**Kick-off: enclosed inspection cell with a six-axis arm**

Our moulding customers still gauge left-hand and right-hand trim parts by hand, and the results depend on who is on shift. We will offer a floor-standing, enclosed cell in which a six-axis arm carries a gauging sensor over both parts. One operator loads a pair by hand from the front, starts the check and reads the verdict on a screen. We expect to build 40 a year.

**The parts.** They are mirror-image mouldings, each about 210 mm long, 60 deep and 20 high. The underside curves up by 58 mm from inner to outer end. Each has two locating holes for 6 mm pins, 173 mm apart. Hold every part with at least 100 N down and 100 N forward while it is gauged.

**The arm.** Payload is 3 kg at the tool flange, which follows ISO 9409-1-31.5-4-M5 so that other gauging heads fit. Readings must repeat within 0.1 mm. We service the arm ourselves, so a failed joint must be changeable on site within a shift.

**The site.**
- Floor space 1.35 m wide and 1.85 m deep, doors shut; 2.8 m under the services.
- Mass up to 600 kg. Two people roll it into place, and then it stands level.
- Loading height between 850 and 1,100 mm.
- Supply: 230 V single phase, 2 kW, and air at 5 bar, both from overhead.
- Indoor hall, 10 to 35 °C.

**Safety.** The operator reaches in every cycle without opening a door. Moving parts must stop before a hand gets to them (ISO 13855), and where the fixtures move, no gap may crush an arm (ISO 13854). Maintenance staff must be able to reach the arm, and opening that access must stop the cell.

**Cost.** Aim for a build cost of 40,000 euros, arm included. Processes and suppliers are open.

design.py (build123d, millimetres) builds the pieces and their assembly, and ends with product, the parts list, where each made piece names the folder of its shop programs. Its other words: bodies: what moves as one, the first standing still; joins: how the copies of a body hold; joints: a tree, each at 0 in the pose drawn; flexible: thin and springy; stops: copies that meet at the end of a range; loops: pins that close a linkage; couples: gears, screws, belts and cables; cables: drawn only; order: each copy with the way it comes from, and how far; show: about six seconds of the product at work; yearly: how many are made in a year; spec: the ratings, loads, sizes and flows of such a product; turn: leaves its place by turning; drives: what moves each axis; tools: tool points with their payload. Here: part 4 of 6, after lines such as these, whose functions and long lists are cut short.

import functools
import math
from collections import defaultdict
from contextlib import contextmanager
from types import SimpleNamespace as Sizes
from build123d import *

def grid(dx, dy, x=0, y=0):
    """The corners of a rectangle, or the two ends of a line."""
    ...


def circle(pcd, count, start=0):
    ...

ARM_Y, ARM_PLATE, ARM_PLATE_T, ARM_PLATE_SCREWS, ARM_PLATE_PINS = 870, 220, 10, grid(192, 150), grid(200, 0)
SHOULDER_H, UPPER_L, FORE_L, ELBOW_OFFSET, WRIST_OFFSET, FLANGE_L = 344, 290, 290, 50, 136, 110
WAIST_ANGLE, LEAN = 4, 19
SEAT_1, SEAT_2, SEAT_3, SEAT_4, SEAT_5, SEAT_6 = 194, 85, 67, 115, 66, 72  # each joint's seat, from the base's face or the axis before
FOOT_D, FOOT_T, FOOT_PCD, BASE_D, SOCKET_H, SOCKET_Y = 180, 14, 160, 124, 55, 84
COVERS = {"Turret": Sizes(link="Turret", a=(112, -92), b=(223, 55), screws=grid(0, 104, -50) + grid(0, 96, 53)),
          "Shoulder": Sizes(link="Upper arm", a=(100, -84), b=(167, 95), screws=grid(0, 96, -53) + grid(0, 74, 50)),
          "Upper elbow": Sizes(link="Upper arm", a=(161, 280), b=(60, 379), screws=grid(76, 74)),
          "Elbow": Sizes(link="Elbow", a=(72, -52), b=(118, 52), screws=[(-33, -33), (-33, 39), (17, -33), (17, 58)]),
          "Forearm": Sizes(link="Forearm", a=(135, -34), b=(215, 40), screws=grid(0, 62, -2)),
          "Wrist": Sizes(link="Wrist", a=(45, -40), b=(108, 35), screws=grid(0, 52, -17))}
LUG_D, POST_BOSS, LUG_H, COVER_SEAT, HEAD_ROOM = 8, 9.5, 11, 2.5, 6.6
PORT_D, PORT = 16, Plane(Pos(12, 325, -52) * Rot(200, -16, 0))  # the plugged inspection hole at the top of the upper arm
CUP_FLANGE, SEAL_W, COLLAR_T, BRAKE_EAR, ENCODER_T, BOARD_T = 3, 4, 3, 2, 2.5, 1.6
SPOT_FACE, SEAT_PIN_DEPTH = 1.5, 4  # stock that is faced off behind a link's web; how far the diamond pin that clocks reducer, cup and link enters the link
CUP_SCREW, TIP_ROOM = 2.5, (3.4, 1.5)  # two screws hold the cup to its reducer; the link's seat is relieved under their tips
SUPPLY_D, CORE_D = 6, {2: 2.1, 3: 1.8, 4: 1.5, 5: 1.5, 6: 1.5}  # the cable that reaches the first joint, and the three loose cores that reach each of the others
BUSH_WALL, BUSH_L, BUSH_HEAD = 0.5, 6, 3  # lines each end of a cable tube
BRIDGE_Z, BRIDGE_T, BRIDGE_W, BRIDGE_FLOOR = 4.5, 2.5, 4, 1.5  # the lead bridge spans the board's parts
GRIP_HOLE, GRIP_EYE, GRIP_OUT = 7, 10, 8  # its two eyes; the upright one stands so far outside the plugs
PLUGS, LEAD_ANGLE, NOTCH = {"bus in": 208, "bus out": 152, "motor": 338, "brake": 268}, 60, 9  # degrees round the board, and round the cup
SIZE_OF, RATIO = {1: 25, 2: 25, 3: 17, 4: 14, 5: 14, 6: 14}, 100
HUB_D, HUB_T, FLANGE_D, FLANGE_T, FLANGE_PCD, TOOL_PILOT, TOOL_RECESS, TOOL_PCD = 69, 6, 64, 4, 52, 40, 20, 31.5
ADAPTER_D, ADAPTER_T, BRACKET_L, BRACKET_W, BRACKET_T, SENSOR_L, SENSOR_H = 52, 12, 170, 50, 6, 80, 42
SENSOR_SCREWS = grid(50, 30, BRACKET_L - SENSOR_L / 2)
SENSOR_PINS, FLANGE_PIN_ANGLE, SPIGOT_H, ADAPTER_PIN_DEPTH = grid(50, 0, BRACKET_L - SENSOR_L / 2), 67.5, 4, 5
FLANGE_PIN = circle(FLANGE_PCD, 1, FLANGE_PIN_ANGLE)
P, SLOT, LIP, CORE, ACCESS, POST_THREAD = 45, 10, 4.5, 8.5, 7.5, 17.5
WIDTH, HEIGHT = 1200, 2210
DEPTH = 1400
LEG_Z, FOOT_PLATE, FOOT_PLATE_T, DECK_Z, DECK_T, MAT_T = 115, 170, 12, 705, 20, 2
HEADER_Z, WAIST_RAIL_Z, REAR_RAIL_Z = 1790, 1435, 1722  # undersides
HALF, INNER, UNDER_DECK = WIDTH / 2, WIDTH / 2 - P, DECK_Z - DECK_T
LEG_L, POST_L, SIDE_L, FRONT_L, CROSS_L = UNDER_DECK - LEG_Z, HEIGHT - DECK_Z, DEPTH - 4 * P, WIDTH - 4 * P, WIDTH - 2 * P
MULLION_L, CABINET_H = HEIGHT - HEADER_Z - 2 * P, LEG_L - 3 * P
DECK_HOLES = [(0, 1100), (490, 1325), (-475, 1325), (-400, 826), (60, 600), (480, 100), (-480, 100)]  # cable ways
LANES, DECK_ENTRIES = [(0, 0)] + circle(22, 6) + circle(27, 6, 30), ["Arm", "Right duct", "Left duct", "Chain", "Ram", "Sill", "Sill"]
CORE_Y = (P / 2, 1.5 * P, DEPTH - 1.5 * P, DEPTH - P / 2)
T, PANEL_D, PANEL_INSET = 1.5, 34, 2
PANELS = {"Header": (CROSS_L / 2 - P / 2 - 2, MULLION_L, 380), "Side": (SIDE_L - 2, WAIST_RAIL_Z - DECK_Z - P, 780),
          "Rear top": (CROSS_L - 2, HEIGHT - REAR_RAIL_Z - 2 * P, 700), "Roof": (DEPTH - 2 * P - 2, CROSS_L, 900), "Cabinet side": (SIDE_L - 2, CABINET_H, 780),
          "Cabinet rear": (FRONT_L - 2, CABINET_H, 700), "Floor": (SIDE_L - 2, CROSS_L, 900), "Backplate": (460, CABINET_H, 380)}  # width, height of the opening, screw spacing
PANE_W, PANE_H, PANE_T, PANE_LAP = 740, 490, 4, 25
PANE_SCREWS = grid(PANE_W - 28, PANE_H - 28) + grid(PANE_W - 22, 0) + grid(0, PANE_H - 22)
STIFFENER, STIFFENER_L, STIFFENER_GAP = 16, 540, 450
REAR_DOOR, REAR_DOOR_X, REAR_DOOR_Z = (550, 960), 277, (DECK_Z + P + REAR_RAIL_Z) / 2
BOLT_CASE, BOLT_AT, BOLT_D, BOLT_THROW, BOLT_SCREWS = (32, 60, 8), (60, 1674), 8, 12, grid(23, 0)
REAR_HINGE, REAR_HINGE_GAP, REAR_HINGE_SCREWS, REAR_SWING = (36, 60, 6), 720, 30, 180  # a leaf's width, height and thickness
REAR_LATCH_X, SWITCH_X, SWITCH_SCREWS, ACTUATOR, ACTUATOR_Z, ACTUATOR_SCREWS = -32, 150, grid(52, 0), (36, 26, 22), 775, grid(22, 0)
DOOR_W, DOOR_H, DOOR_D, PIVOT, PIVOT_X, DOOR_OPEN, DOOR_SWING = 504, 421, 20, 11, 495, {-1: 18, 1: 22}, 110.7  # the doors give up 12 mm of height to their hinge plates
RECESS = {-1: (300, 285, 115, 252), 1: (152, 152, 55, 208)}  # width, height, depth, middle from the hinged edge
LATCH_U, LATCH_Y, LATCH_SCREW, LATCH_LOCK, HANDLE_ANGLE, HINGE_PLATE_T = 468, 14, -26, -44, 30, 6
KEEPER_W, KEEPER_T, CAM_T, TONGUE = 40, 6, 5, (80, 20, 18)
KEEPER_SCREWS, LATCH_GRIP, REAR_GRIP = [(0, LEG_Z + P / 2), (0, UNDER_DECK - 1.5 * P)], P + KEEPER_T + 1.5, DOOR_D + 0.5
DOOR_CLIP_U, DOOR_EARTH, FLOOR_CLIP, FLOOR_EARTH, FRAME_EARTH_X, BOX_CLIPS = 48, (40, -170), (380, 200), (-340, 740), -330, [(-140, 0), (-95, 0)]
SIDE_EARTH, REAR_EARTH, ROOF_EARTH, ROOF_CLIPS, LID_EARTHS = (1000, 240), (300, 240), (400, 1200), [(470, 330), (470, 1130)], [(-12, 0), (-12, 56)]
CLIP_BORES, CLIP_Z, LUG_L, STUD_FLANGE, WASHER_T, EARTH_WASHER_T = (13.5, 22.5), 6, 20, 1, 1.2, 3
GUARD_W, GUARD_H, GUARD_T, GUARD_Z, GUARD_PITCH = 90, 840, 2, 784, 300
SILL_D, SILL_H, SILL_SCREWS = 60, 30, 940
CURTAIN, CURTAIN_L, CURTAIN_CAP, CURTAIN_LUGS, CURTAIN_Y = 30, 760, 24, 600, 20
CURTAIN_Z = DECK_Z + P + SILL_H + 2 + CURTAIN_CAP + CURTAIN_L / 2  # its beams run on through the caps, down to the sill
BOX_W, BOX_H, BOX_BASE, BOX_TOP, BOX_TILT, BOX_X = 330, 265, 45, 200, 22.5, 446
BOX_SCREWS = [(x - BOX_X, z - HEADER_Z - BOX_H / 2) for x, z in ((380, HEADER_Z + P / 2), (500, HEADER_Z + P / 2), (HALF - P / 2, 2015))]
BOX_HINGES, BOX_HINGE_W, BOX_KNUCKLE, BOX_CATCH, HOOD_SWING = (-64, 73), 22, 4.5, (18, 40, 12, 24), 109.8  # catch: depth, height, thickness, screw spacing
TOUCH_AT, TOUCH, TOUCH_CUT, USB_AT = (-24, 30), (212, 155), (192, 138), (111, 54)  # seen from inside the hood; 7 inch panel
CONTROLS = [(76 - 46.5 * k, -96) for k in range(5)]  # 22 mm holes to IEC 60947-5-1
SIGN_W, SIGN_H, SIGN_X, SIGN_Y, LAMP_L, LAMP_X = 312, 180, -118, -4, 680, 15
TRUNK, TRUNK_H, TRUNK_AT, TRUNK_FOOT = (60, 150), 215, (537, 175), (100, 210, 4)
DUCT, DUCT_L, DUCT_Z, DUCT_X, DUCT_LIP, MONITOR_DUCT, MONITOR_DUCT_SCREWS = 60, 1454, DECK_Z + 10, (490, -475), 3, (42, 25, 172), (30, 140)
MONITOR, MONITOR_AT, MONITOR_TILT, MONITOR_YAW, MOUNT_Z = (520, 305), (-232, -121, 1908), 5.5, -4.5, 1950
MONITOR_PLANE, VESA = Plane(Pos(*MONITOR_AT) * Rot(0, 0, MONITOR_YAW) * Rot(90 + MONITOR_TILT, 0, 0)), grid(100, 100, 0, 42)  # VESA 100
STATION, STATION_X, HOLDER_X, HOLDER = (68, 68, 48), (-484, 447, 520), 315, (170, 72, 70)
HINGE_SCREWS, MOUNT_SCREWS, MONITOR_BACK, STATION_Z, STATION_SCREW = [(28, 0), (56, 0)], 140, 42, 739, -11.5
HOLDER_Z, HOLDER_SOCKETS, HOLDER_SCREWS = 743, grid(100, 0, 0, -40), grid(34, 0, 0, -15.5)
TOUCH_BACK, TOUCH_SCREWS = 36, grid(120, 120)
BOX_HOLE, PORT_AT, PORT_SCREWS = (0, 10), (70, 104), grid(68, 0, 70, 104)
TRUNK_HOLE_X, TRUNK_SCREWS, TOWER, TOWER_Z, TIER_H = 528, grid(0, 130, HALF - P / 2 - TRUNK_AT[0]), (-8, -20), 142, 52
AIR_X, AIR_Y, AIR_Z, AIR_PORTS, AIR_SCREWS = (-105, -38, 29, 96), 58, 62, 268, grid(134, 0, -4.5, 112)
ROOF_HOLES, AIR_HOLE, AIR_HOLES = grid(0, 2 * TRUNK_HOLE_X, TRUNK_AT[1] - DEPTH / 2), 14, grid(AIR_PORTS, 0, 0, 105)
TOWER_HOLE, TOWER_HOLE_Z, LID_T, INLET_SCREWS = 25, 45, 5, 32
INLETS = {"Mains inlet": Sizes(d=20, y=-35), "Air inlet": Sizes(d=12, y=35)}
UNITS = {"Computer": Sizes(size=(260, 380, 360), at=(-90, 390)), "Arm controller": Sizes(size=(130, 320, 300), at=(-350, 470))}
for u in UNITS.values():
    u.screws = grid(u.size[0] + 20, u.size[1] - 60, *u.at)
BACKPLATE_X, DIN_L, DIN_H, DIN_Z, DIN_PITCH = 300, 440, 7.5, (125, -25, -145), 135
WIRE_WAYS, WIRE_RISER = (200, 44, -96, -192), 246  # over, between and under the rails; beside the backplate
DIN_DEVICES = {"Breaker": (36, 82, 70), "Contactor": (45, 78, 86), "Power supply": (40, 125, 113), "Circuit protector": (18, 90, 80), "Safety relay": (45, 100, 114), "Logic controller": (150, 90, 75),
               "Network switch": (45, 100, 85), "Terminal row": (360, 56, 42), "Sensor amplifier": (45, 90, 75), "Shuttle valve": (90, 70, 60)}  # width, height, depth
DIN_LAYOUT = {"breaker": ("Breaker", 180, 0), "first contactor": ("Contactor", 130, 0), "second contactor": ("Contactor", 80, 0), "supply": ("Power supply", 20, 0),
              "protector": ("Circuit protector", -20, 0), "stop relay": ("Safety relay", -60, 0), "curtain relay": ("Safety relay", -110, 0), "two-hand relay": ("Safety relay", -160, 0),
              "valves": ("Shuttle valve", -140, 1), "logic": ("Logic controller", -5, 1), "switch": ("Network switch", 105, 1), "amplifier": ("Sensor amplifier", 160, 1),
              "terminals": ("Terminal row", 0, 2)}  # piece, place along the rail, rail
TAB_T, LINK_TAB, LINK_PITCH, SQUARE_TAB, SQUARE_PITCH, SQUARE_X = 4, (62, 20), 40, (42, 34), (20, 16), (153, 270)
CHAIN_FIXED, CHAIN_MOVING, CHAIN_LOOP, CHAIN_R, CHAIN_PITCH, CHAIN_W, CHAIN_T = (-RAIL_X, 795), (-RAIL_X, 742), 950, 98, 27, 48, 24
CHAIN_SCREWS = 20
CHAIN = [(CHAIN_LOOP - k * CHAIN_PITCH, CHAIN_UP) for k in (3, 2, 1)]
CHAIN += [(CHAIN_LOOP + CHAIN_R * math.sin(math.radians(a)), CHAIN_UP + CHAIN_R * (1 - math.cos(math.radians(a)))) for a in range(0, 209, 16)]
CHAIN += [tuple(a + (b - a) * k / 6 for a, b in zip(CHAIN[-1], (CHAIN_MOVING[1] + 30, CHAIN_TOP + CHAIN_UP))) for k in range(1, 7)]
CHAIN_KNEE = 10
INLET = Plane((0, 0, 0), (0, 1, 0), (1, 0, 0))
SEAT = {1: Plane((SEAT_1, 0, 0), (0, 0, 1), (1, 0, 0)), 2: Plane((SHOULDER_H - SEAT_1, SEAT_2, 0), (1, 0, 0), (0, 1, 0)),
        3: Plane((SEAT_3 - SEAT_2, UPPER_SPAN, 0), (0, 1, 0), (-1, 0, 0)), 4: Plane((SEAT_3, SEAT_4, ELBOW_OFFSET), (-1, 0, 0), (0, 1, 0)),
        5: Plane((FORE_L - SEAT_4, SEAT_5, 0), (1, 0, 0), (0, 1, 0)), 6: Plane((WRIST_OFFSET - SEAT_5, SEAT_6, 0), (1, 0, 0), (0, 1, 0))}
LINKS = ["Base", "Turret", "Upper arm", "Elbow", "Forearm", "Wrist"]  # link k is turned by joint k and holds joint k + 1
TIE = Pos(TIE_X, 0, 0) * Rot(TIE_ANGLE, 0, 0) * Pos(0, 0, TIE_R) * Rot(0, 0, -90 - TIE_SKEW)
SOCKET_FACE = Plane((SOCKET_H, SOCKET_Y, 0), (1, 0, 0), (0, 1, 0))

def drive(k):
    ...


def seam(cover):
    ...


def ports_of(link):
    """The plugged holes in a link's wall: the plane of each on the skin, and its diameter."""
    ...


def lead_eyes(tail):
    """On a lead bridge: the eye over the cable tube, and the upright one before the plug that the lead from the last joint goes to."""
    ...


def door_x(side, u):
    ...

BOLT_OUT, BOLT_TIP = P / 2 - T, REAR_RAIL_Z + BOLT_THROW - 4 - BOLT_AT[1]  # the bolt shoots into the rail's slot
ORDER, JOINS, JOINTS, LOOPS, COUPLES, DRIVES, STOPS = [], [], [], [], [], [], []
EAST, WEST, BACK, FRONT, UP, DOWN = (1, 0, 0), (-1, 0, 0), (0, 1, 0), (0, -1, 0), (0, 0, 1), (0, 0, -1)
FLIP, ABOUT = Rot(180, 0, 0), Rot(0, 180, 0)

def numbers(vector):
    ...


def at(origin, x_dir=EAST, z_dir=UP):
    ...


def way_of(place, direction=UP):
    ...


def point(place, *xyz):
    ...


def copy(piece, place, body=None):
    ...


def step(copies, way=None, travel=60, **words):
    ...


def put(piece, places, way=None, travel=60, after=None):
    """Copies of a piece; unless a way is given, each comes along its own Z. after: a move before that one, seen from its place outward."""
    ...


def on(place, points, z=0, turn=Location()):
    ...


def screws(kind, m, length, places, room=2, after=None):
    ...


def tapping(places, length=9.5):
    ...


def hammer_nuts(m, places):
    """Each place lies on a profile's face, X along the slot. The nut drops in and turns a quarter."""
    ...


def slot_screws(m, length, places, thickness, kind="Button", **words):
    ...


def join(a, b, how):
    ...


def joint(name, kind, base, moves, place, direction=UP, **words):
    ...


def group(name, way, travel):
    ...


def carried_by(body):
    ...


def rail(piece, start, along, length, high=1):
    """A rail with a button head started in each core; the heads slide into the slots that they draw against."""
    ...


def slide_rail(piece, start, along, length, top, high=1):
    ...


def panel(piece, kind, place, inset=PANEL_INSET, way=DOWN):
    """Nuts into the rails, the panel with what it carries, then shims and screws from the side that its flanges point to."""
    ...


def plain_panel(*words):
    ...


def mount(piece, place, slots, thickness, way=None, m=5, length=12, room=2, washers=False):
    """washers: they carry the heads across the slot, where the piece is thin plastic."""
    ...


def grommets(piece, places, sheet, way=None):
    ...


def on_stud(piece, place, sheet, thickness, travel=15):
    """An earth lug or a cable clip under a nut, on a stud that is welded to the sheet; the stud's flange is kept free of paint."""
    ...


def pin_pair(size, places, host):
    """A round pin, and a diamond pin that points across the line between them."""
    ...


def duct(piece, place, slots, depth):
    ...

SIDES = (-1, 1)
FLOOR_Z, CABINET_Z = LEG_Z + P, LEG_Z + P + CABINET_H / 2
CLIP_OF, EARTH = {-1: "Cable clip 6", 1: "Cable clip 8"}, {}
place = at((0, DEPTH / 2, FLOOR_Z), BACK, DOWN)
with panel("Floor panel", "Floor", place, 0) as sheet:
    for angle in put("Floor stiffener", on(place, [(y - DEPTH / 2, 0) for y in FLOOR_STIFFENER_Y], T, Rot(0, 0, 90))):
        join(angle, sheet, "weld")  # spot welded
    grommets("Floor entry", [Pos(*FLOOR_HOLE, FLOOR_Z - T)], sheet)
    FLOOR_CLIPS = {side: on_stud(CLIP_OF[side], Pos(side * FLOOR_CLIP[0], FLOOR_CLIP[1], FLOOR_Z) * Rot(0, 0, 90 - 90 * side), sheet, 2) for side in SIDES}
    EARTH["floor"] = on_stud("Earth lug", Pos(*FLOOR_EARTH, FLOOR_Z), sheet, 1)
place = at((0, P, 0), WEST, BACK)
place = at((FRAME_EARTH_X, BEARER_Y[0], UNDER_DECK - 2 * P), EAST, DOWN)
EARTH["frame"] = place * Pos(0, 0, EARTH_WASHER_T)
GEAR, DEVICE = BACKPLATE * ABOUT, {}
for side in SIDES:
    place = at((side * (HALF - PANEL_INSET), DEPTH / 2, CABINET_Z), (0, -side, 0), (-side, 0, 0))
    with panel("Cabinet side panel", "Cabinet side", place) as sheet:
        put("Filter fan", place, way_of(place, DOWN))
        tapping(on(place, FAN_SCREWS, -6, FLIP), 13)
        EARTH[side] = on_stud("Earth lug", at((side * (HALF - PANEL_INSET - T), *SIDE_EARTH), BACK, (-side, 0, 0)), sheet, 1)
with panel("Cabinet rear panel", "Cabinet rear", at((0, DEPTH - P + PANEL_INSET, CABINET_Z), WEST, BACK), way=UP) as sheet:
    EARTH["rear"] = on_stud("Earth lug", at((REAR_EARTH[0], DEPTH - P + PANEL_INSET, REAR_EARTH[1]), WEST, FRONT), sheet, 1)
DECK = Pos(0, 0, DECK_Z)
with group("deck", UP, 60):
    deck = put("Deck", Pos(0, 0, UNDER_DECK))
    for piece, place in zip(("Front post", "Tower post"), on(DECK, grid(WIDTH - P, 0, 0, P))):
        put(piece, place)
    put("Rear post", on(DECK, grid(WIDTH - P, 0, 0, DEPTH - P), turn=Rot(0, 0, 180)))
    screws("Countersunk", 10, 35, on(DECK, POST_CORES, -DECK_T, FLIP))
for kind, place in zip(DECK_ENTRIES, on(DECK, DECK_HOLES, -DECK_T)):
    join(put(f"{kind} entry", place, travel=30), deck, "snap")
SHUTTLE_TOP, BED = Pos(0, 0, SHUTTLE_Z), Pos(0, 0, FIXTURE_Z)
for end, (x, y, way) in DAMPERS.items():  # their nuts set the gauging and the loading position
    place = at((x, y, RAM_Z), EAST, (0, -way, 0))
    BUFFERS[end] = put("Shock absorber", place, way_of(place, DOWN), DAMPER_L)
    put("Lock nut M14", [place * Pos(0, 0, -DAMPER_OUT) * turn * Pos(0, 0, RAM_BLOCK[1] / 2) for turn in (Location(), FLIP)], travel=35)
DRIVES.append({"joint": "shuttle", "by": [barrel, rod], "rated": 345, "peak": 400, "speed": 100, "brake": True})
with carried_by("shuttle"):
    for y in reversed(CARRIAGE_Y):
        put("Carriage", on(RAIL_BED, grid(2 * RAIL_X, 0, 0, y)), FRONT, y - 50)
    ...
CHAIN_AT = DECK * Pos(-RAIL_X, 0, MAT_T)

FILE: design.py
joint("chain knee", "hinge", "lower run", "upper run", CHAIN_AT * Pos(0, *CHAIN[CHAIN_KNEE]), EAST)
LOOPS.append({"between": ["upper run", "shuttle"], "at": point(CHAIN_AT, 0, *CHAIN[-1]), "axis": list(EAST)})
screws("Cap", 5, 16, on(DECK, grid(CHAIN_SCREWS, 0, *CHAIN_FIXED), MAT_T + 3), 28, Vector(-90, 0, 0))
with carried_by("shuttle"):
    screws("Cap", 5, 16, on(SHUTTLE_TOP, grid(CHAIN_SCREWS, 0, *CHAIN_MOVING), 3))

# ---- Arm, from the base out
AXES = ["waist", "shoulder", "elbow", "roll", "bend", "turn"]
CARRIERS = ["frame", "turret", "upper arm", "elbow housing", "forearm", "wrist", "flange"]
SKEW = math.degrees(math.atan2(ELBOW_OFFSET, UPPER_L))
POSE = [WAIST_ANGLE, LEAN + SKEW, 90 + LEAN + SKEW, 0, -90, WAIST_ANGLE]
RANGES = [(-175 - WAIST_ANGLE, 175 - WAIST_ANGLE), (-130 - LEAN, 130 - LEAN), (-165 - 90 - LEAN, 125 - 90 - LEAN), (-175, 175), (-175 + 90, 175 + 90), (-175, 175)]
LINK, JOINT, OUTPUT = [at((0, ARM_Y, DECK_Z + ARM_PLATE_T), UP, WEST)], {}, {}
for k in range(1, 7):
    JOINT[k] = LINK[-1] * SEAT[k].location
    OUTPUT[k] = JOINT[k] * Rot(0, 0, POSE[k - 1])
    LINK.append(OUTPUT[k] * INLET.location.inverse())


def cartridge(k):
    """On the bench, with the cup pinned and screwed to the reducer, its encoders are set to nought with the pins in output and flange in line.
    Its lead is threaded, gripped and pinned there too, and stays with it: the far plug passes the hole in the next link's web."""
    size, j, seat, axis, moving = SIZE_OF[k], drive(k), JOINT[k], AXES[k - 1], CARRIERS[k]
    tail, rotor, out, back = j.tail, f"{axis} rotor", way_of(JOINT[k]), way_of(JOINT[k], DOWN)
    level = lambda z: seat * Pos(0, 0, z)
    with group(f"{axis} cartridge", out, 10 - j.z_board):
        housing, output, wave = step([copy(f"Reducer {size} housing", seat), copy(f"Reducer {size} output", OUTPUT[k], moving), copy(f"Reducer {size} input", seat, rotor)])
        clock = seat * Pos(*j.seat_pin[0], j.seat_pin_l - SEAT_PIN_DEPTH) * Rot(0, 0, 180 / j.n) * FLIP  # its flats look along the radius, so that the pilots alone centre
        join(put(f"Diamond pin {j.m}x{j.seat_pin_l}", clock, travel=25), housing, "glue")
        with carried_by(rotor):
            shaft = put(f"Rotor shaft {size}", seat, back, 10)
            magnets = put(f"Rotor {size}", level(j.z_rotor), back)
            screws("Cap", j.im, j.in_bolt, on(seat, circle(j.ipcd, 4, 45), j.z_rotor, FLIP))
        with group(f"{axis} stator", back, 100):
            cup = put(f"Motor cup {size}", seat)
            stator = put(f"Stator {size}", level(j.z_rotor), out, 70)
        screws("Cap", CUP_SCREW, CUP_FLANGE + j.ft, on(seat, j.cup_screws, CUP_FLANGE + j.ft))
        race = level(j.z_wall - tail.width)
        _, inner = step([copy(f"{tail.kit} bearing outer", race), copy(f"{tail.kit} bearing inner", race, rotor)], back, 35)
        put(f"{tail.kit} wave washer", level(j.z_back), back, 25)
        _, lining = step([copy(f"{tail.name} brake", level(j.z_back)), copy(f"{tail.name} brake disc", level(j.z_back), rotor)], back, 25)
        put(f"{tail.kit} standoff", on(seat, circle(tail.pcd, 3), j.z_back - BRAKE_EAR, FLIP), travel=25)
        with carried_by(rotor):
            fast_ring = put(f"{tail.kit} motor encoder ring", level(j.z_ring), back, 15)
        with carried_by(moving):
            with group(f"{axis} tube", out, j.z_out - j.z_tube + 5):
                tube = put(f"Cable tube {size}", seat)
                collar = put(f"Tube collar {size}", level(j.z_out - COLLAR_T), travel=10)
            _, steady = step([copy(f"{tail.kit} tube bearing outer", level(j.z_ring), rotor), copy(f"{tail.kit} tube bearing inner", level(j.z_ring))], back, 15)
            slow_ring = put(f"{tail.kit} output encoder ring", level(j.z_tube), back, 15)
            join(put("Dowel {}x{}".format(*j.pin), OUTPUT[k] * Pos(*j.out_pin[0], j.z_pin), travel=25), output, "glue")
            if k < 6:
                for bush in put(f"{tail.kit} tube bush", [level(j.z_out), level(j.z_tube) * FLIP], travel=10):
                    join(bush, tube, "glue")
        with group(f"{axis} board", back, 20):
            board = put(f"{tail.name} driver board", level(j.z_board) * FLIP)
            reader = put("Encoder reader", level(j.z_board) * FLIP * Pos(-tail.ring / 2 - 2.5, 0, 0), out, 10)
        top, (single, *feet) = level(j.z_board - BOARD_T) * FLIP, circle(tail.pcd, 3)
        with group(f"{axis} bridge", back, 15):
            bridge = put(f"{tail.name} lead bridge", top)
            for eye, lead in zip(lead_eyes(tail), (k + 1, k)):
                if lead in CORE_D:
                    grommets(f"Lead grip {CORE_D[lead]}", [top * eye.location], bridge, way_of(top * eye.location, UP if lead > k else DOWN))
        screws("Cap", tail.m, 8, on(top, [single]) + on(top, feet, BRIDGE_FLOOR), BRIDGE_Z + BRIDGE_T)
    screws("Cap", j.m, j.bolt, on(seat, circle(j.pcd, j.n), CUP_FLANGE + j.ft))
    for pair in ((magnets, shaft), (stator, cup), (lining, shaft), (fast_ring, shaft), (collar, output), (tube, collar), (slow_ring, tube)):
        join(*pair, "glue")
    join(inner, shaft, "press"), join(steady, tube, "press"), join(reader, board, "solder")
    joint(axis, "hinge", CARRIERS[k - 1], moving, seat, range=list(RANGES[k - 1]))
    joint(rotor, "hinge", CARRIERS[k - 1], rotor, seat)
    COUPLES.append({"follows": rotor, "drive": axis, "ratio": -RATIO, "between": [wave, output], "unit": True})
    DRIVES.append({"joint": axis, "by": [stator, magnets], "rated": j.rated, "peak": j.peak, "speed": 144 if size == 25 else 180, "brake": True})


ARM_FOOT, SOCKET = Pos(0, ARM_Y, DECK_Z), LINK[0] * SOCKET_FACE.location
FLANGE, TOOL = OUTPUT[6] * Pos(0, 0, drive(6).z_out + HUB_T), OUTPUT[6] * Pos(0, 0, FLANGE_L - SEAT_6)
BRACKET = TOOL * Pos(0, 0, ADAPTER_T)
pin_pair("6x20", on(ARM_FOOT, ARM_PLATE_PINS, -ARM_PLATE_T), deck)
arm_plate = put("Arm plate", ARM_FOOT)
screws("Cap", 8, 25, on(ARM_FOOT, ARM_PLATE_SCREWS, ARM_PLATE_T))
pin_pair("6x20", on(ARM_FOOT, circle(FOOT_PCD, 2)), arm_plate)
with group("arm", UP, 150):
    link = put("Base", LINK[0], UP)
    put("Base socket", SOCKET, travel=30)
    screws("Cap", 3, 8, on(SOCKET, grid(24, 24), 3))
    for k in range(1, 7):
        j, out = drive(k), way_of(JOINT[k])
        with carried_by(CARRIERS[k - 1]):
            cartridge(k)
            join(put(f"Trim ring {k}", JOINT[k], travel=30), link, "glue")
        with carried_by(CARRIERS[k]):
            with group(CARRIERS[k], out, 15):
                link = put((LINKS + ["Output hub"])[k], LINK[k])
                join(put(f"Lip seal {SIZE_OF[k]}", OUTPUT[k] * Pos(0, 0, j.z_mouth), way_of(JOINT[k], DOWN), 10), link, "press")
            screws("Cap", j.om, j.out_bolt if k < 6 else 8, on(OUTPUT[k], circle(j.opcd, j.n), j.z_out + (j.web if k < 6 else HUB_T - 3.2)))
            if k in (4, 5):  # where the bus cable bends close by the web's edge
                join(put("Cable bush", OUTPUT[k] * Pos(0, 0, j.z_out), travel=j.web + 3), link, "glue")
    for name, cover in COVERS.items():
        k = LINKS.index(cover.link)
        with carried_by(CARRIERS[k]):
            put(f"{name} cover", LINK[k], way_of(LINK[k] * seam(cover).location), 50)
            screws("Button", 3, 8, on(LINK[k] * seam(cover).location, cover.screws, COVER_SEAT))
    for k, name in enumerate(LINKS):
        with carried_by(CARRIERS[k]):
            for port, d in ports_of(name):
                join(put("Blanking plug" if d == PORT_D else "Link cap", LINK[k] * port.location, travel=15), f"{name}-1", "glue")
    with carried_by("forearm"):
        join(put("Tie mount", LINK[4] * TIE, travel=20), "Forearm-1", "glue")
    with carried_by("flange"):
        join(put("Diamond pin 3x12", FLANGE * Pos(*FLANGE_PIN[0], -8.3) * Rot(0, 0, FLANGE_PIN_ANGLE), travel=25), link, "glue")
        put("Tool flange", FLANGE, travel=10)
        screws("Countersunk", 3, 10, on(FLANGE, circle(FLANGE_PCD, 4, 22.5), FLANGE_T))
        with group("adapter", DOWN, 15):
            adapter = put("Tool adapter", TOOL)
            for pin in put("Diamond pin 5x10", [place * Pos(TOOL_PCD / 2, 0, -ADAPTER_PIN_DEPTH) for place in (TOOL * FLIP, BRACKET)], travel=25):
                join(pin, adapter, "glue")
        with group("sensor", DOWN, 20):
            pin_pair("3x12", on(BRACKET, SENSOR_PINS), put("Tool bracket", BRACKET))
            step([copy(part, BRACKET * Pos(0, 0, BRACKET_T)) for part in ("Sensor", "Sensor window")], DOWN)
            put("Sensor cap", BRACKET * Pos(0, 0, -TAB_T), UP)
            screws("Button", 4, 16, on(BRACKET, SENSOR_SCREWS, -TAB_T, FLIP))
        screws("Cap", 5, 25, on(BRACKET, circle(TOOL_PCD, 4, 45), BRACKET_T))
for x, y in circle(FOOT_PCD, 4, 45):
    screws("Cap", 8, 20, ARM_FOOT * Pos(x, y, ARM_PLATE_T + FOOT_T - 2), 90, Vector(math.copysign(250, x), 0, 0))
put("Base plug", SOCKET, travel=15)

# ---- Upper frame and its panels
TOP_Z = HEIGHT - P
for z in (DECK_Z, WAIST_RAIL_Z, TOP_Z):
    for side in SIDES:
        slide_rail("Side rail", (side * (HALF - P / 2), 2 * P, z + P / 2), BACK, SIDE_L, HEIGHT)
slide_rail("Sill rail", (-INNER, P / 2, DECK_Z + P / 2), EAST, CROSS_L, HEIGHT)
for bush in put("Sill bush", [at((x, P / 2 + 9, DECK_Z + P / 2), EAST, FRONT) for x in STATION_X[:2]], travel=35):
    join(bush, "Sill rail-1", "glue")
for z in (DECK_Z, REAR_RAIL_Z, TOP_Z):
    slide_rail("Cross rail", (-INNER, DEPTH - P / 2, z + P / 2), EAST, CROSS_L, HEIGHT)
DUCT_SCREWS = [z + P / 2 - DUCT_Z for z in (DECK_Z, REAR_RAIL_Z)]
for x in DUCT_X:
    place = at((x, DEPTH - P, DUCT_Z), EAST, FRONT)
    duct("Slotted duct", place, on(place, [(0, y) for y in DUCT_SCREWS]), DUCT)
with group("header", UP, HEIGHT - HEADER_Z + P):
    rail("Mullion", (0, P / 2, HEADER_Z + P), UP, MULLION_L)
    for z in (HEADER_Z, TOP_Z):
        with group(f"header rail {z}", EAST, INNER + P):
            rail("Header rail", (-INNER, P / 2, z + P / 2), EAST, CROSS_L)
for side, piece in ((-1, "Blank header panel"), (1, "Header panel")):
    plain_panel(piece, "Header", at((side * (INNER / 2 + P / 4), PANEL_INSET, (HEIGHT + HEADER_Z) / 2), WEST, BACK))
    for z in (DECK_Z + P + PANELS["Side"][1] / 2, TOP_Z - PANELS["Side"][1] / 2):
        place = at((side * (HALF - PANEL_INSET), DEPTH / 2, z), (0, -side, 0), (-side, 0, 0))
        with panel("Side panel", "Side", place):
            put("Window pane", place * Pos(0, 0, T))
            screws("Button", 4, 12, on(place, PANE_SCREWS, 0, FLIP))
            put("Flanged nut M4", on(place, PANE_SCREWS, T + PANE_T), travel=10)
plain_panel("Rear top panel", "Rear top", at((0, DEPTH - PANEL_INSET, (REAR_RAIL_Z + HEIGHT) / 2), EAST, FRONT))
place = at((0, DEPTH / 2, HEIGHT - PANEL_INSET), BACK, DOWN)
with panel("Roof panel", "Roof", place) as sheet:
    grommets("Grommet", on(place, ROOF_HOLES), sheet)
    ceiling = lambda x, y: at((x, y, HEIGHT - PANEL_INSET - T), EAST, DOWN)
    EARTH["roof"] = on_stud("Earth lug", ceiling(*ROOF_EARTH), sheet, 1)
    MAINS_CLIPS = [on_stud("Cable clip 8", ceiling(*p), sheet, 2) for p in ROOF_CLIPS]  # they take the mains cable's weight off the inlet


def strip(length, start, along, host, out=FRONT):
    join(put(f"Slot strip {length}", at(start, Vector(out).cross(Vector(along)), along), out, 15), host, "snap")


for side, leg, post, waist_rail in ((-1, "Lower post-1", "Front post-1", "Side rail-5"), (1, "Lower post-2", "Tower post-1", "Side rail-6")):
    for x in (HALF - P / 2, HALF - 1.5 * P):
        strip(570, (side * x, 0, LEG_Z), UP, leg)
    for length, z in ((170, DECK_Z), *(((330, 1520),) if side < 0 else ((170, HEADER_Z - 170), (170, HEIGHT - 170)))):
        strip(length, (side * (HALF - P / 2), 0, z), UP, post)
    for y in CORE_Y[:2]:
        strip(170, (side * INNER, y, HEADER_Z - 170), UP, post, (-side, 0, 0))
    for length, y in ((1020, 105), (170, 1125)):
        strip(length, (side * INNER, y, WAIST_RAIL_Z + P / 2), BACK, waist_rail, (-side, 0, 0))
for length, x, z, host in ((1020, -FRONT_L / 2, LEG_Z, "Base rail-1"), (1020, -FRONT_L / 2, UNDER_DECK - P, "Deck rail-1"), (1020, -FRONT_L / 2, UNDER_DECK - 2 * P, "Deck rail-1"),
                           (680, -448, DECK_Z, "Sill rail-1"), (570, -INNER, HEADER_Z, "Header rail-1"), (330, 570 - INNER, HEADER_Z, "Header rail-1"), (1110, -INNER, TOP_Z, "Header rail-2")):
    strip(length, (x, 0, z + P / 2), EAST, host)
for length, x in ((570, -443), (330, 127)):
    strip(length, (x, DEPTH - P, REAR_RAIL_Z + P / 2), EAST, "Cross rail-2")
strip(330, (0, 0, HEADER_Z + P), UP, "Mullion-1")
for cap, post in zip(put("End cap", on(Pos(0, 0, HEIGHT), [(P / 2 - HALF, P), *grid(WIDTH - P, 0, 0, DEPTH - P)]), travel=15), ("Front post-1", "Rear post-1", "Rear post-2")):
    join(cap, post, "press")


# ---- Duct, lamp, sign, light curtain and guards
ACROSS = Rot(0, 0, 90)
place = at((P / 2 - HALF, 0, HEIGHT - MONITOR_DUCT[2]), EAST, FRONT)
duct("Monitor duct", place, on(place, [(0, y) for y in MONITOR_DUCT_SCREWS], turn=ACROSS), MONITOR_DUCT[1])
UNDER_HEADER = at((0, P / 2, HEADER_Z), EAST, DOWN)
mount("Sign plate", at((SIGN_X, SIGN_Y, HEADER_Z - SIGN_H / 2), WEST, BACK), on(UNDER_HEADER, grid(SIGN_W - 80, 0, SIGN_X)), 2, DOWN)
slots, lamp = on(UNDER_HEADER, grid(LAMP_L + 68, 0, LAMP_X)), Pos(LAMP_X, P / 2, HEADER_Z)
hammer_nuts(5, slots)
step([copy("Lamp", lamp)] + [copy("Lamp end", lamp * Rot(0, 0, a) * Pos(LAMP_L / 2, 0, 0)) for a in (0, 180)], DOWN, 250)
slot_screws(5, 12, slots, T)
mount("Sill", at((1 - INNER, SILL_D / 2, DECK_Z + P + SILL_H / 2), BACK, EAST), on(Pos(0, P / 2, DECK_Z + P), grid(SILL_SCREWS, 0)), 2, UP, room=SILL_H)
CURTAINS = [at((side * INNER, CURTAIN_Y, CURTAIN_Z), UP, (-side, 0, 0)) for side in SIDES]
for side, place, part in zip(SIDES, CURTAINS, ("emitter", "receiver")):
    slots = on(place, grid(CURTAIN_LUGS, 0, 0, side * (1.5 * P - CURTAIN_Y)))
    hammer_nuts(5, slots)
    step([copy(f"Curtain {part}", place)] + [copy(f"Curtain {part} cap", place * Rot(0, 0, a) * Pos(CURTAIN_L / 2, 0, 0)) for a in (0, 180)], way_of(place), 40)
    slot_screws(5, 12, slots, T)
    middle = GUARD_Z + GUARD_H / 2
    slots = [at((side * (HALF - P / 2), 0, middle + k * GUARD_PITCH), UP, FRONT) for k in (-1, 0, 1)]
    mount("Guard", at((side * (HALF - GUARD_W / 2), -GUARD_T, middle), (side, 0, 0), BACK), slots, GUARD_T, FRONT, 6)

# ---- On the sill
for x, button in zip(STATION_X, ("Start", "Start", "Stop")):
    place = Pos(x, 0, STATION_Z)
    mount(f"{button} station base", place, [at((x + dx, 0, STATION_Z + STATION_SCREW), EAST, FRONT) for dx, _ in grid(36, 0)], T, FRONT, washers=True)
    step([copy(f"{button} station lid", place), copy(f"{button} button", place * Pos(0, -STATION[1] / 2, 0))], UP, 20)
place = Pos(HOLDER_X, 0, HOLDER_Z)
holder = mount("Tool holder", place, [at((HOLDER_X + x, 0, HOLDER_Z + z), EAST, FRONT) for x, z in HOLDER_SCREWS], 5.5, FRONT, length=16)
HAND_TOOLS = on(place, HOLDER_SOCKETS, -50, Rot(0, 0, 22))
for piece, place in zip(("Code scanner", "Air gun"), HAND_TOOLS):
    join(put(piece, place), holder, "rests")

# ---- Operator box
BOX = at((BOX_X, 0, HEADER_Z + BOX_H / 2), EAST, FRONT)
tilt = math.radians(BOX_TILT)
HOOD = at((BOX_X, BOX_H / 2 * math.tan(tilt) - BOX_TOP, HEADER_Z + BOX_H / 2), WEST, (0, math.cos(tilt), math.sin(tilt)))
CHEEK = at((BOX_X - BOX_W / 2, 0, HEADER_Z + BOX_H / 2), FRONT, WEST)
CATCHES = [at((BOX_X + BOX_W / 2 - T, y, HEADER_Z + BOX_H / 2), BACK, EAST) for y in (BOX_CATCH[0] / 2 - BOX_BASE, -BOX_CATCH[0] / 2 - BOX_BASE)]

def box_catch(piece, place):
    name = put(piece, place, way_of(place, DOWN), 20)
    screws("Button", 4, 10, on(place, grid(0, BOX_CATCH[3]), T))
    return name


slots = on(BOX, BOX_SCREWS[:2]) + on(BOX, BOX_SCREWS[2:], turn=ACROSS)
hammer_nuts(5, slots)
with group("box base", FRONT, 60):
    sheet = put("Box base", BOX)
    grommets("Grommet", on(BOX, [BOX_HOLE]), sheet)
    HOOD_CLIPS = [on_stud("Cable clip 6", p, sheet, 2) for p in on(BOX, BOX_CLIPS, T)]
    magnet = box_catch("Box catch", CATCHES[0])
slot_screws(5, 12, slots, T)
with carried_by("hood"), group("hood", FRONT, 80):
    hood = put("Box hood", HOOD)
    striker = box_catch("Box striker", CATCHES[1])
    touch = HOOD * Pos(*TOUCH_AT) * ABOUT
    join(*step([copy("Touch panel", touch), copy("Touch panel glass", touch)], way_of(touch)), "glue")
    clamps = [touch * Pos(x, y, -TOUCH_BACK) * (ABOUT if y > 0 else FLIP) for x, y in TOUCH_SCREWS]
    put("Touch panel clamp", clamps, travel=45)
    slot_screws(4, 10, clamps, 3)
    for where, head in zip(CONTROLS + [USB_AT], ("Mode selector", "Mode selector", "Yellow button", "Red button", "White button", "USB socket")):
        place = HOOD * Pos(*where) * ABOUT
        put("Legend plate", place, travel=10)
        put(head, place * Pos(0, 0, 1), travel=20)
        put(*(("Socket nut", place * Pos(0, 0, -T) * FLIP) if where == USB_AT else ("Contact block", place * Pos(0, 0, -T))), way_of(HOOD), 20)
    port = CHEEK * Pos(PORT_AT[1], PORT_AT[0], 0)
    put("Port cover", port)
    tapping(on(port, grid(0, 68), 3))
for place in on(CHEEK, [(BOX_BASE, y) for y in BOX_HINGES]):
    step([copy("Box hinge leaf", place), copy("Hood hinge leaf", place, "hood")], WEST)
    for side, body in zip(SIDES, ("frame", "hood")):
        with carried_by(body):
            tapping(on(place, grid(0, 32, side * BOX_HINGE_W / 2), 2))
joint("hood", "hinge", "frame", "hood", CHEEK * Pos(BOX_BASE, 0, BOX_KNUCKLE), FRONT, range=[0, HOOD_SWING])
STOPS += [{"joint": "hood", "at": 0, "between": [striker, magnet]}, {"joint": "hood", "at": HOOD_SWING, "between": [hood, "Header panel-1"]}]

# ---- Monitor, signal tower and trunking
MOUNT, SCREEN = Pos(P / 2 - HALF, 0, MOUNT_Z), MONITOR_PLANE.location
slots = [MOUNT * at((0, 0, z), UP, FRONT) for _, z in grid(0, MOUNT_SCREWS)]
hammer_nuts(6, slots)
with group("monitor", FRONT, 60):
    monitor_arm = put("Monitor arm", MOUNT)
    join(*step([copy("Cable tie", MOUNT)], in_place="tied"), monitor_arm, "tie")
    step([copy("Monitor", SCREEN), copy("Monitor screen", SCREEN)], way_of(SCREEN))
    screws("Button", 4, 10, on(SCREEN, VESA, -MONITOR_BACK - 3, FLIP))
slot_screws(6, 18, slots, 7)
TOWER_FOOT = Pos(HALF - P / 2, P, HEIGHT)
tiers = [TOWER_FOOT * Pos(*TOWER, TOWER_Z + k * TIER_H) for k in range(3)]
step([copy("Tower foot", TOWER_FOOT)] + [copy(f"{colour} lens", p) for colour, p in zip(("Green", "Amber", "Red"), tiers)] + [copy("Tower ring", p) for p in tiers], UP, 20)
screws("Button", 10, 20, TOWER_FOOT * Pos(0, P / 2, 6))
TRUNKING, LID = Pos(*TRUNK_AT, HEIGHT), Pos(*TRUNK_AT, HEIGHT + TRUNK_FOOT[2] + TRUNK_H + LID_T)
slots = on(TRUNKING, TRUNK_SCREWS, turn=ACROSS)
hammer_nuts(5, slots)
with group("trunking", UP, 30):
    foot, trunk = put("Trunking foot", TRUNKING), put("Trunking", TRUNKING * Pos(0, 0, TRUNK_FOOT[2]))
    lid = put("Trunking lid", LID * Pos(0, 0, -LID_T))
    join(foot, trunk, "weld"), join(lid, trunk, "weld")
    EARTH["entry"], EARTH["trunking"] = (on_stud("Earth lug", p, lid, 1, TRUNK_H + 20) for p in on(LID, LID_EARTHS, -LID_T, FLIP))
    grommets("Tower grommet", [TRUNKING * at((0, 2 - TRUNK[1] / 2, TRUNK_FOOT[2] + TOWER_HOLE_Z), EAST, FRONT)], trunk)
    for name, inlet in INLETS.items():
        put(name, LID * Pos(0, inlet.y, 0), travel=30)
        screws("Button", 4, 8, on(LID, grid(INLET_SCREWS, 0, 0, inlet.y), 3))
slot_screws(5, 16, slots, TRUNK_FOOT[2])

# ---- Doors
def on_foot(piece, place, holes):
    """A catch or a switch whose flat foot lies on a rail, under a door's edge."""
    slots = on(place, holes)
    hammer_nuts(5, slots)
    name = put(piece, place)
    slot_screws(5, 16, slots, 4, "Countersunk")
    return name


def latch_handle(kind, latch, angle, grip, body):
    """Gives the latch's two parts, and the place of its cam."""
    spindle = latch * Rot(0, 0, -angle)
    parts = step([copy(f"{kind} plate", latch), copy(f"{kind} handle", spindle, body)], way_of(latch), grip + 15)
    tapping(latch * Pos(0, LATCH_SCREW, 6), 13)
    return parts, spindle * Pos(0, 0, -grip - CAM_T)


def latch_cam(cam, body, after=None):
    with carried_by(body):
        put("Latch cam", cam, way_of(cam, DOWN), 10, after)
        put("Cam washer", cam * FLIP, travel=10, after=after)
        screws("Button", 5, 10, cam * FLIP * Pos(0, 0, WASHER_T), after=after)


catch = on_foot("Door catch", Pos(0, P / 2, FLOOR_Z), grid(96, 0))
DOOR, RECESSED, DOOR_CLIPS = {}, {}, {}
for side, hand, post in ((-1, "Left", "Lower post-1"), (1, "Right", "Lower post-2")):
    body, pivots = f"{hand.lower()} door", []
    for z, way in ((FLOOR_Z, UP), (FLOOR_Z + CABINET_H, DOWN)):
        place = at((side * PIVOT_X, P / 2, z), (-side, 0, 0), way)
        hammer_nuts(5, on(place, HINGE_SCREWS))
        put("Hinge plate", place)
        slot_screws(5, 16, on(place, HINGE_SCREWS), HINGE_PLATE_T, "Countersunk")
        pivots.append(at((side * PIVOT_X, PIVOT, z), EAST, way) * Pos(0, 0, HINGE_PLATE_T))
    put("Pivot washer", pivots, travel=10)
    hinge = Pos(side * PIVOT_X, PIVOT, CABINET_Z)
    DOOR[side] = hinge * Rot(0, 0, side * DOOR_OPEN[side]) * at((door_x(side, PIVOT), -PIVOT, 0), WEST, BACK)
    RECESSED[side] = recess = DOOR[side] * Pos(door_x(side, RECESS[side][3]), 0, T + RECESS[side][2]) * ABOUT
    with carried_by(body), group(body, FRONT, 250):
        door = put(f"{hand} door", DOOR[side])
        box = put(f"{hand} recess", recess, way_of(DOOR[side]))
        join(box, door, "weld")
        floor = recess * Pos(0, 0, T)
        DOOR_CLIPS[side] = on_stud(CLIP_OF[side], DOOR[side] * Pos(door_x(side, DOOR_CLIP_U), 0, T) * Rot(0, 0, 90 - 90 * side), door, 2)
        EARTH[body] = on_stud("Earth lug", DOOR[side] * Pos(door_x(side, DOOR_EARTH[0]), DOOR_EARTH[1], T) * Rot(0, 0, 90), door, 1)
        if side < 0:
            tongue = DOOR[side] * at((2 * T - DOOR_W / 2 - TONGUE[1] / 2, DOOR_H / 4, DOOR_D + 2 * T), BACK, DOWN)
            join(put("Door tongue", tongue, way_of(DOOR[side]), 30), door, "weld")
            grommets("Air line grommet", on(recess, AIR_HOLES), box, way_of(recess, DOWN))
            step([copy(f"Air {part}", floor) for part in ("unit", "regulator cap", "regulator knob", "valve knob", "elbow")]
                 + [copy("Air bowl catch", floor * Pos(x, AIR_Y - 54, AIR_Z + 22)) for x in AIR_X[::2]]
                 + [copy("Air knob", floor * at((x, AIR_Y + y, AIR_Z), EAST, way)) for x, y, way in ((AIR_X[0], -150, FRONT), (AIR_X[2], 22, BACK))]
                 + [copy(f"Air {part}", floor * Pos(AIR_X[1], AIR_Y - 4, AIR_Z + 27)) for part in ("gauge", "gauge dial")]
                 + [copy("Air silencer", floor * at((AIR_X[3], AIR_Y - 68, AIR_Z), EAST, FRONT))], way_of(floor), 130)
            tapping(on(floor, AIR_SCREWS, 4))
        else:
            step([copy("Isolator plate", floor), copy("Isolator knob", floor)], way_of(floor), 80)
            put("Isolator switch", recess, way_of(recess, DOWN), 20)
            latch = DOOR[side] * Pos(door_x(side, LATCH_U), LATCH_Y, 0) * ABOUT
            (plate, handle), cam = latch_handle("Latch", latch, HANDLE_ANGLE, LATCH_GRIP, "handle")
            latch_cam(cam, "handle")
    put("Pivot screw", [p * Pos(0, 0, 3.5) for p in pivots], travel=12, after=Vector(side * (P - PIVOT_X), -P, 0))
    shut, wide = -DOOR_OPEN[side], DOOR_SWING - DOOR_OPEN[side]
    joint(body, "hinge", "frame", body, hinge, (0, 0, side), range=[shut, wide])
    STOPS += [{"joint": body, "at": shut, "between": [door, catch]}, {"joint": body, "at": wide, "between": [door, post]}]  # it has no stay
joint("handle", "hinge", "right door", "handle", latch, DOWN, range=[-HANDLE_ANGLE, 90 - HANDLE_ANGLE], holds_by=[plate, handle])
STOPS += [{"joint": "handle", "at": end, "between": [handle, plate]} for end in (-HANDLE_ANGLE, 90 - HANDLE_ANGLE)]

# ---- Rear doors, the way to the arm. The right leaf is bolted from inside, the left one locks behind it, and a switch watches each.
REAR_SILL = at((0, DEPTH - P / 2, DECK_Z + P), WEST)
DOOR_SWITCHES = [Pos(side * SWITCH_X, 0, 0) * REAR_SILL for side in SIDES]
catch = on_foot("Door catch", REAR_SILL, grid(96, 0))
for place in DOOR_SWITCHES:
    on_foot("Door switch", place, SWITCH_SCREWS)
inside_rear = lambda x, z: at((x, DEPTH - T, z), EAST, FRONT)
latch, shoot = at((REAR_LATCH_X, DEPTH, REAR_DOOR_Z), WEST, BACK), inside_rear(*BOLT_AT)
for side, hand, first in ((1, "Right", {"rear handle": -90, "left rear door": 90, "spring bolt": BOLT_THROW}), (-1, "Left", {"rear handle": -90})):
    body, place = f"{hand.lower()} rear door", inside_rear(side * REAR_DOOR_X, REAR_DOOR_Z)
    hinges = [at((side * INNER, DEPTH, z), (side, 0, 0), BACK) for _, z in grid(0, REAR_HINGE_GAP, 0, REAR_DOOR_Z)]
    on_post, on_door = ([p for hinge in hinges for p in on(hinge, grid(0, REAR_HINGE_SCREWS, x))] for x in (P / 2, -P / 2))
    hammer_nuts(5, [p * ACROSS for p in on_post])
    with carried_by(body), group(body, BACK, 80):
        door = put(f"{hand} rear door", place * Pos(0, 0, -T))
        for angle in put("Stiffener", on(place, grid(0, STIFFENER_GAP))):
            join(angle, door, "weld")  # spot welded
        for hinge in hinges:
            leaves = step([copy("Door hinge leaf", hinge), copy("Post hinge leaf", hinge, "frame")], BACK, 20)
        slot_screws(5, 16, on_door, REAR_HINGE[2], "Countersunk")
        put("Nut M5", [p * Pos(0, 0, -T) * FLIP for p in on_door], travel=12)
        actuator = inside_rear(side * SWITCH_X, ACTUATOR_Z)
        put("Switch actuator", actuator)
        screws("Button", 4, 8, on(actuator, ACTUATOR_SCREWS, -T, FLIP))
        if side < 0:
            (plate, handle), cam = latch_handle("Rear latch", latch, 90, REAR_GRIP, "rear handle")
    slot_screws(5, 16, on_post, REAR_HINGE[2], "Countersunk")
    if side > 0:
        with carried_by(body):
            case, bolt = step([copy("Spring bolt case", shoot), copy("Spring bolt", shoot, "spring bolt")], DOWN, BOLT_THROW, path=[[0, 0, -BOLT_THROW], [0, -80, 0]])
            screws("Button", 4, 8, on(shoot, BOLT_SCREWS, -T, FLIP))
    joint(body, "hinge", "frame", body, Pos(side * INNER, DEPTH + REAR_HINGE[2], REAR_DOOR_Z), (0, 0, -side), range=[0, REAR_SWING], after=first)
    STOPS += [{"joint": body, "at": 0, "between": [door, catch]}, {"joint": body, "at": REAR_SWING, "between": leaves}]
latch_cam(cam, "rear handle", Vector(0, 0, 270))
joint("rear handle", "hinge", "left rear door", "rear handle", latch, DOWN, range=[-90, 0], holds_by=[plate, handle])
joint("spring bolt", "slide", "right rear door", "spring bolt", shoot * Pos(0, 0, BOLT_OUT), FRONT, range=[0, BOLT_THROW], holds_by=[case, bolt])
STOPS += [{"joint": name, "at": end, "between": pair} for name, pair, ends in (("rear handle", [handle, plate], (-90, 0)), ("spring bolt", [bolt, case], (0, BOLT_THROW))) for end in ends]


# ======== Cables and air lines ========
# 230 V 10 A    from the inlet on the trunking, through two clips under the roof, to the isolator on the door, then the 30 mA breaker. It feeds the computer, the monitor,
#               the 24 V supply and the arm controller's logic, which stay on, and through two contactors in series the controller's 48 V supply: 8.7 A at the most.
# Earth         from the inlet's pin to a stud on the trunking, and on to the terminal row on the bare backplate. Leads of their own go from there to the frame,
#               the roof, the cabinet's floor, its side and rear panels and both doors.
# 48 V 30 A     arm controller, base plug, then from board to board through the hollow shafts, with the CAN pair beside it. All six axes at full speed take 16.5 A
#               at rated and 26.5 A at peak torque. From the base on, the cores have 2.5, 1.5, 1, 0.5, 0.5 and 0.5 mm2, for peaks of 26.5, 18, 9.7, 4.5, 3 and 1.5 A.
#               Through the joints they are loose, fine-stranded ETFE cores with no common jacket. They twist between the grips on two boards, clear of the plugs, and at
#               175 degrees their skin shears by 1.8 % at most: less than that of a 7 mm torsion cable at 360 degrees a metre.
#               Each joint's board drives its motor (10.5, 8.5 or 3 A at most), pulses its 24 V brake and reads its two encoder rings at 3.3 V.
#               The boards of axes 1 to 3 carry the rail's storage capacitors. The bus has 120 ohm at each end: in the controller, and by a solder jumper on the board of axis 6.
# 24 V 5 A      rail supply, circuit protector, terminal row; from there the safety relays, logic controller, network switch, valves, touch panel, curtain, air gun, fans and
#               the amplifier that feeds the gauging sensor. The logic controller drives the shuttle's valve, tower and lamp, and by IO-Link the twelve coils of the fixture's
#               manifold. It reads the box, the pressure switch, the ram's two switches and, at the manifold, the part sensors and twelve cylinder switches, and starts the arm
#               only with air on, the shuttle at its rear stop and the clamps shut.
# Stop button   two channels to the stop relay, in series with the switches of both rear doors. The relay stops the arm by the controller's emergency input, 0.3 s later opens both
#               contactors, whose mirror contacts it watches, and dumps the air. Only the white button on the box resets it.
# Light curtain two channels to the curtain relay. It stops the arm by the controller's safeguard input, with the power on. The arm is a collaborative one, with its force
#               limited; its controller keeps it behind y = 250, 230 from the beams, and its stopping time under 0.08 s, which with curtain and relay asks for 204.
# Start buttons to the two-hand relay. Its contacts and the curtain relay's lie in series in the supply of the shuttle's, the lock's and the clamps' coils, so that either
#               cuts it in 10 ms. Every valve then springs back, with the air still on: nothing moves unless both hands are on the buttons and the beams are clear.
# Shuttle stop  curtain 12 ms, relay 10, lock valve 8, rod lock 35, braking 58 kg from 100 mm/s 10: 75 ms, which asks for 150 from the beams. The plate keeps 160.
# Clamp stop    curtain 12 ms, relay 10, valve 20, pilot checks and piston 30: 72 ms, which asks for 144. The clamp plates keep 216. The checks shut the air in, so that
#               each clamp stays where it is, and a shut one keeps its force while the arm gauges.
# Data          computer to monitor and scanner; network switch to computer, arm controller, logic controller, sensor amplifier and touch panel.
# Air, 5 bar    inlet, service unit, soft-start and dump valve, then the ram's valve and the one on its lock; the drag chain takes it on to the fixture's manifold, which has
#               a valve and two ports for each of the six cylinders. These have a flow control in both ports; the ram's two sit on its valve.
CABLES, BLACK, BLUE, GREY, RED = [], "black rubber", "#1678d8 plastic", "grey plastic", "red plastic"


def via(body, place, *corners):
    return [(body, Vector(point(place, *xyz))) for xyz in corners]


def fixed(*corners):
    return via("frame", Location(), *corners)


def cable(d, finish, corners, radius=0):
    """Straights from corner to corner, and a bend at each corner."""
    points, through = [p for _, p in corners], []
    runs = [b - a for a, b in zip(points, points[1:])]
    reach = [0, *((radius or 4 * d) * math.tan(math.radians(a.get_angle(b)) / 2) + 0.01 for a, b in zip(runs, runs[1:])), 0]
    for k, run in enumerate(runs):
        share, way = min(1, run.length / (reach[k] + reach[k + 1] + 1e-6)), run.normalized()
        for body, p in ((corners[k][0], points[k] + way * reach[k] * share), (corners[k + 1][0], points[k + 1] - way * reach[k + 1] * share)):
            if not through or math.dist(through[-1][1], p) > 0.5:
                through.append([body, [round(v, 2) for v in p], numbers(way)])
    CABLES.append({"d": d, "finish": finish, "through": through})


# ---- Inside the arm
def board_of(k):
    return JOINT[k] * Pos(0, 0, drive(k).z_board) * FLIP


def plug(k, name, rise, pin=0):
    """From a socket on a joint's board straight up; pin counts from its middle."""
    tail = drive(k).tail
    (x, y), = circle(2 * (tail.bus if "bus" in name else tail.plugs), 1, PLUGS[name] + 7.3 * pin)
    return via(CARRIERS[k - 1], board_of(k), (x, y, BOARD_T + tail.plug_h), (x, y, BOARD_T + tail.plug_h + rise))


def cores(d, corners):
    """Plus, minus and the sleeved bus pair, loose and side by side along one way."""
    ways = [(b - a).normalized() for (_, a), (_, b) in zip(corners, corners[1:])]
    for colour, (u, v) in zip((RED, BLACK, GREY), circle(1.16 * d, 3)):
        aside, core = Plane((0, 0, 0), z_dir=ways[0]).from_local_coords((u, v)), []
        for (body, p), before, after in zip(corners, ways[:1] + ways, ways + ways[-1:]):
            mitre = (before + after).normalized()
            core.append((body, p + aside - before * (aside.dot(mitre) / before.dot(mitre))))
            aside -= mitre * (2 * aside.dot(mitre))
        cable(d, colour, core, 3 * d)


cable(SUPPLY_D, BLACK, via("frame", SOCKET, (0, 0, -20), (0, 0, -45)) + plug(1, "bus in", 30)[::-1], 3 * SUPPLY_D)
INSIDE = {1: [(-85, 0, 2)], 2: [(-294, 0, 50), (-200, 0, 55), (-85, 0, 45)], 3: [(0, 50, 44), (-30, 22, 36)], 4: [(-75, 0, -5)], 5: [(-35, 0, 1)]}
for k in range(1, 7):
    j, seat, here = drive(k), JOINT[k], CARRIERS[k - 1]
    wire = round(0.32 * j.tail.lead, 1)
    if k < 6:
        last = plug(k + 1, "bus in", drive(k + 1).tail.rise)[::-1]
        x, _, z = lead_eyes(drive(k + 1).tail)[1].origin + Vector(0, 0, BOARD_T)
        cores(CORE_D[k + 1], plug(k, "bus out", j.tail.rise) + via(here, board_of(k), (0, 0, BOARD_T + j.tail.plug_h + j.tail.rise), (0, 0, 0)) + via(CARRIERS[k], seat, (0, 0, j.z_out + BUSH_HEAD))
              + via(CARRIERS[k], board_of(k + 1), *INSIDE[k], (x - GRIP_OUT, 0, z), (x + GRIP_OUT - 1, 0, z)) + last)
    (x, y), = circle(2 * j.lead_r, 1, LEAD_ANGLE)
    for pin, (dx, dy), colour in zip((-1, 0, 1), circle(1.2 * wire, 3, LEAD_ANGLE), ("#c8641e plastic", "#d8d8d2 plastic", BLACK)):
        cable(wire, colour, via(here, seat, (x + dx, y + dy, j.z_rotor - j.wind), (x + dx, y + dy, j.z_board - BOARD_T - j.tail.plug_h - 5.5)) + plug(k, "motor", 5.5, pin)[::-1], 5.5)
    (x0, y0), (x, y) = (circle(j.tail.brake + extra, 1, LEAD_ANGLE + 8)[0] for extra in (0, 8))
    cable(1.2, RED, via(here, seat, (x0, y0, j.z_back - 8), (x, y, j.z_back - 8), (x, y, j.z_board - BOARD_T - j.tail.plug_h - 4)) + plug(k, "brake", 4)[::-1], 4)


# ---- In the cabinet
TAKEN = defaultdict(int)


def next_place(way):
    """The height and depth of the next free place in a wire way."""
    TAKEN[way] += 1
    return WIRE_WAYS[way] + 7 * (TAKEN[way] // 5 % 3 - 1), 104 + 8 * (TAKEN[way] % 5)


def terminal(name, n=0, top=True):
    """The nth terminal of a rail device, on the backplate, and the wire way that it opens on."""
    piece, x, row = DIN_LAYOUT[name]
    w, h, d = DIN_DEVICES[piece]
    return Sizes(x=x + (n + 0.5) * 9 - w // 9 * 4.5, y=DIN_Z[row] + 0.4 * h * (1 if top else -1), z=DIN_H + 0.6 * d - 4, way=row + (not top))


def along_way(t, place, x):
    """Out of a terminal, and along its wire way as far as x."""
    y, z = place
    return via("frame", GEAR, (t.x, t.y, t.z), (t.x, t.y, z), *[(t.x + math.copysign(45, x - t.x), y, z)] * (abs(x - t.x) > 85), (x, y, z))


def to_edge(side, t):
    return along_way(t, next_place(t.way), side * WIRE_RISER)


def link_terminals(d, finish, a, b):
    a, b = terminal(*a), terminal(*b)
    if a.way == b.way:
        place, x = next_place(a.way), (a.x + b.x) / 2
        cable(d, finish, along_way(a, place, x)[:-1 if abs(a.x - b.x) < 70 else None] + along_way(b, place, x)[-2::-1], 3 * d)
    else:
        side = 1 if a.x + b.x > 0 else -1
        cable(d, finish, to_edge(side, a) + to_edge(side, b)[::-1], 3 * d)


def from_behind(side, *end):
    """Forward past the backplate's left or right edge, to a terminal."""
    wire = to_edge(side, terminal(*end))[::-1]
    x, _, z = wire[0][1]
    return fixed((x, 640 if side < 0 else 440, z)) + wire


def from_level(side, z, *end):
    """From a height beside the backplate's front, up or down to a terminal."""
    wire = to_edge(side, terminal(*end))[::-1]
    x, y, _ = wire[0][1]
    return fixed((x, y, z)) + wire


def from_above(way, t):
    """Straight on down from a hole of the deck to the height of a terminal's wire way, and across to it."""
    x, y, _ = way[-1][1]
    wire = to_edge(1 if x > BACKPLATE_X else -1, t)[::-1]
    return way[:-1] + fixed((x, y, wire[0][1].Z)) + wire


def rear_of(name, x, z, out=80):
    u = UNITS[name]
    return fixed(*((u.at[0] + x, u.at[1] + u.size[1] / 2 + dy, FLOOR_Z + z) for dy in (0, out)))


def through_deck(hole, lane, top=DECK_Z + 40, low=UNDER_DECK - 130):
    x, y = (a + b for a, b in zip(DECK_HOLES[hole], LANES[lane]))
    return fixed((x, y, top), (x, y, low))


def down_duct(hole, lane):
    """The right-hand duct's leads go on along the cabinet's side, over the fan."""
    way = through_deck(hole, lane, UNDER_ROOF, UNDER_DECK - 120 - 10 * lane)
    return way + fixed((510, 620, way[-1][1].Z)) * (hole == 1)


UNDER_ROOF, GREEN, YELLOW, GREEN_YELLOW = HEIGHT - 24, "green plastic", "#e3b80c plastic", "#9ab81c plastic"
for words in ((6, GREY, ("breaker", 2, False), ("first contactor", 2, False)), (6, GREY, ("first contactor", 1), ("second contactor", 1)),
              (6, GREY, ("breaker", 1, False), ("supply", 2, False)), (6, GREY, ("breaker", 3, False), ("terminals", 36)),
              (5, RED, ("supply", 1), ("protector", 0)), (5, RED, ("protector", 1, False), ("terminals", 2)),
              (4, BLUE, ("stop relay", 0, False), ("terminals", 3)), (4, BLUE, ("curtain relay", 0, False), ("terminals", 4)), (4, BLUE, ("two-hand relay", 0, False), ("terminals", 5)),
              (4, YELLOW, ("stop relay", 3), ("first contactor", 4)), (4, YELLOW, ("stop relay", 4), ("second contactor", 4)),
              (4, YELLOW, ("stop relay", 4, False), ("valves", 9)), (4, YELLOW, ("curtain relay", 1), ("two-hand relay", 3)),
              (4, YELLOW, ("two-hand relay", 3, False), ("valves", 5)), (4, BLUE, ("two-hand relay", 4, False), ("logic", 1)),
              (8, GREY, ("logic", 8, False), ("terminals", 13)), (5, GREY, ("logic", 0, False), ("valves", 8, False)), (4, BLUE, ("switch", 0, False), ("terminals", 27)),
              (4, BLUE, ("valves", 6, False), ("terminals", 7)), (4, BLUE, ("amplifier", 0, False), ("terminals", 31)),
              (5, GREEN, ("switch", 0), ("logic", 14)), (5, GREEN, ("switch", 4), ("amplifier", 4))):
    link_terminals(*words)
for d, finish, unit, end in ((8, GREY, ("Arm controller", -35, 110), ("second contactor", 1, False)), (6, GREY, ("Arm controller", -35, 70), ("terminals", 35)),
                             (4, YELLOW, ("Arm controller", 35, 180), ("stop relay", 2, False)), (4, YELLOW, ("Arm controller", 35, 160), ("curtain relay", 2, False)),
                             (5, GREEN, ("Arm controller", 35, 130), ("switch", 4, False)), (7, GREY, ("Computer", -90, 60), ("terminals", 34)), (5, GREEN, ("Computer", 60, 200), ("switch", 2, False))):
    cable(d, finish, rear_of(*unit) + from_behind(-1, *end), 3 * d)
for side, n in ((-1, 6), (1, 24)):
    cable(4, BLACK, fixed((side * (HALF - PANEL_INSET - 55), DEPTH / 2, CABINET_Z - 58), (side * 515, DEPTH / 2, CABINET_Z - 58)) + from_behind(side, "terminals", n, False))
cable(10, BLACK, via("frame", SOCKET, (0, 0, 56), (0, 0, DECK_HOLES[0][1] - ARM_Y - SOCKET_Y)) + through_deck(0, 0, low=480)[1:] + rear_of("Arm controller", 0, 250, 120)[::-1], 45)


def from_lug(name, body="frame", reach=25):
    return via(body, EARTH[name], (LUG_L, 0, 3), (LUG_L + reach, 0, 3))


ROUND_UNITS = fixed((-520, 330, 240), (-500, 720, 240))  # along the cabinet's left side
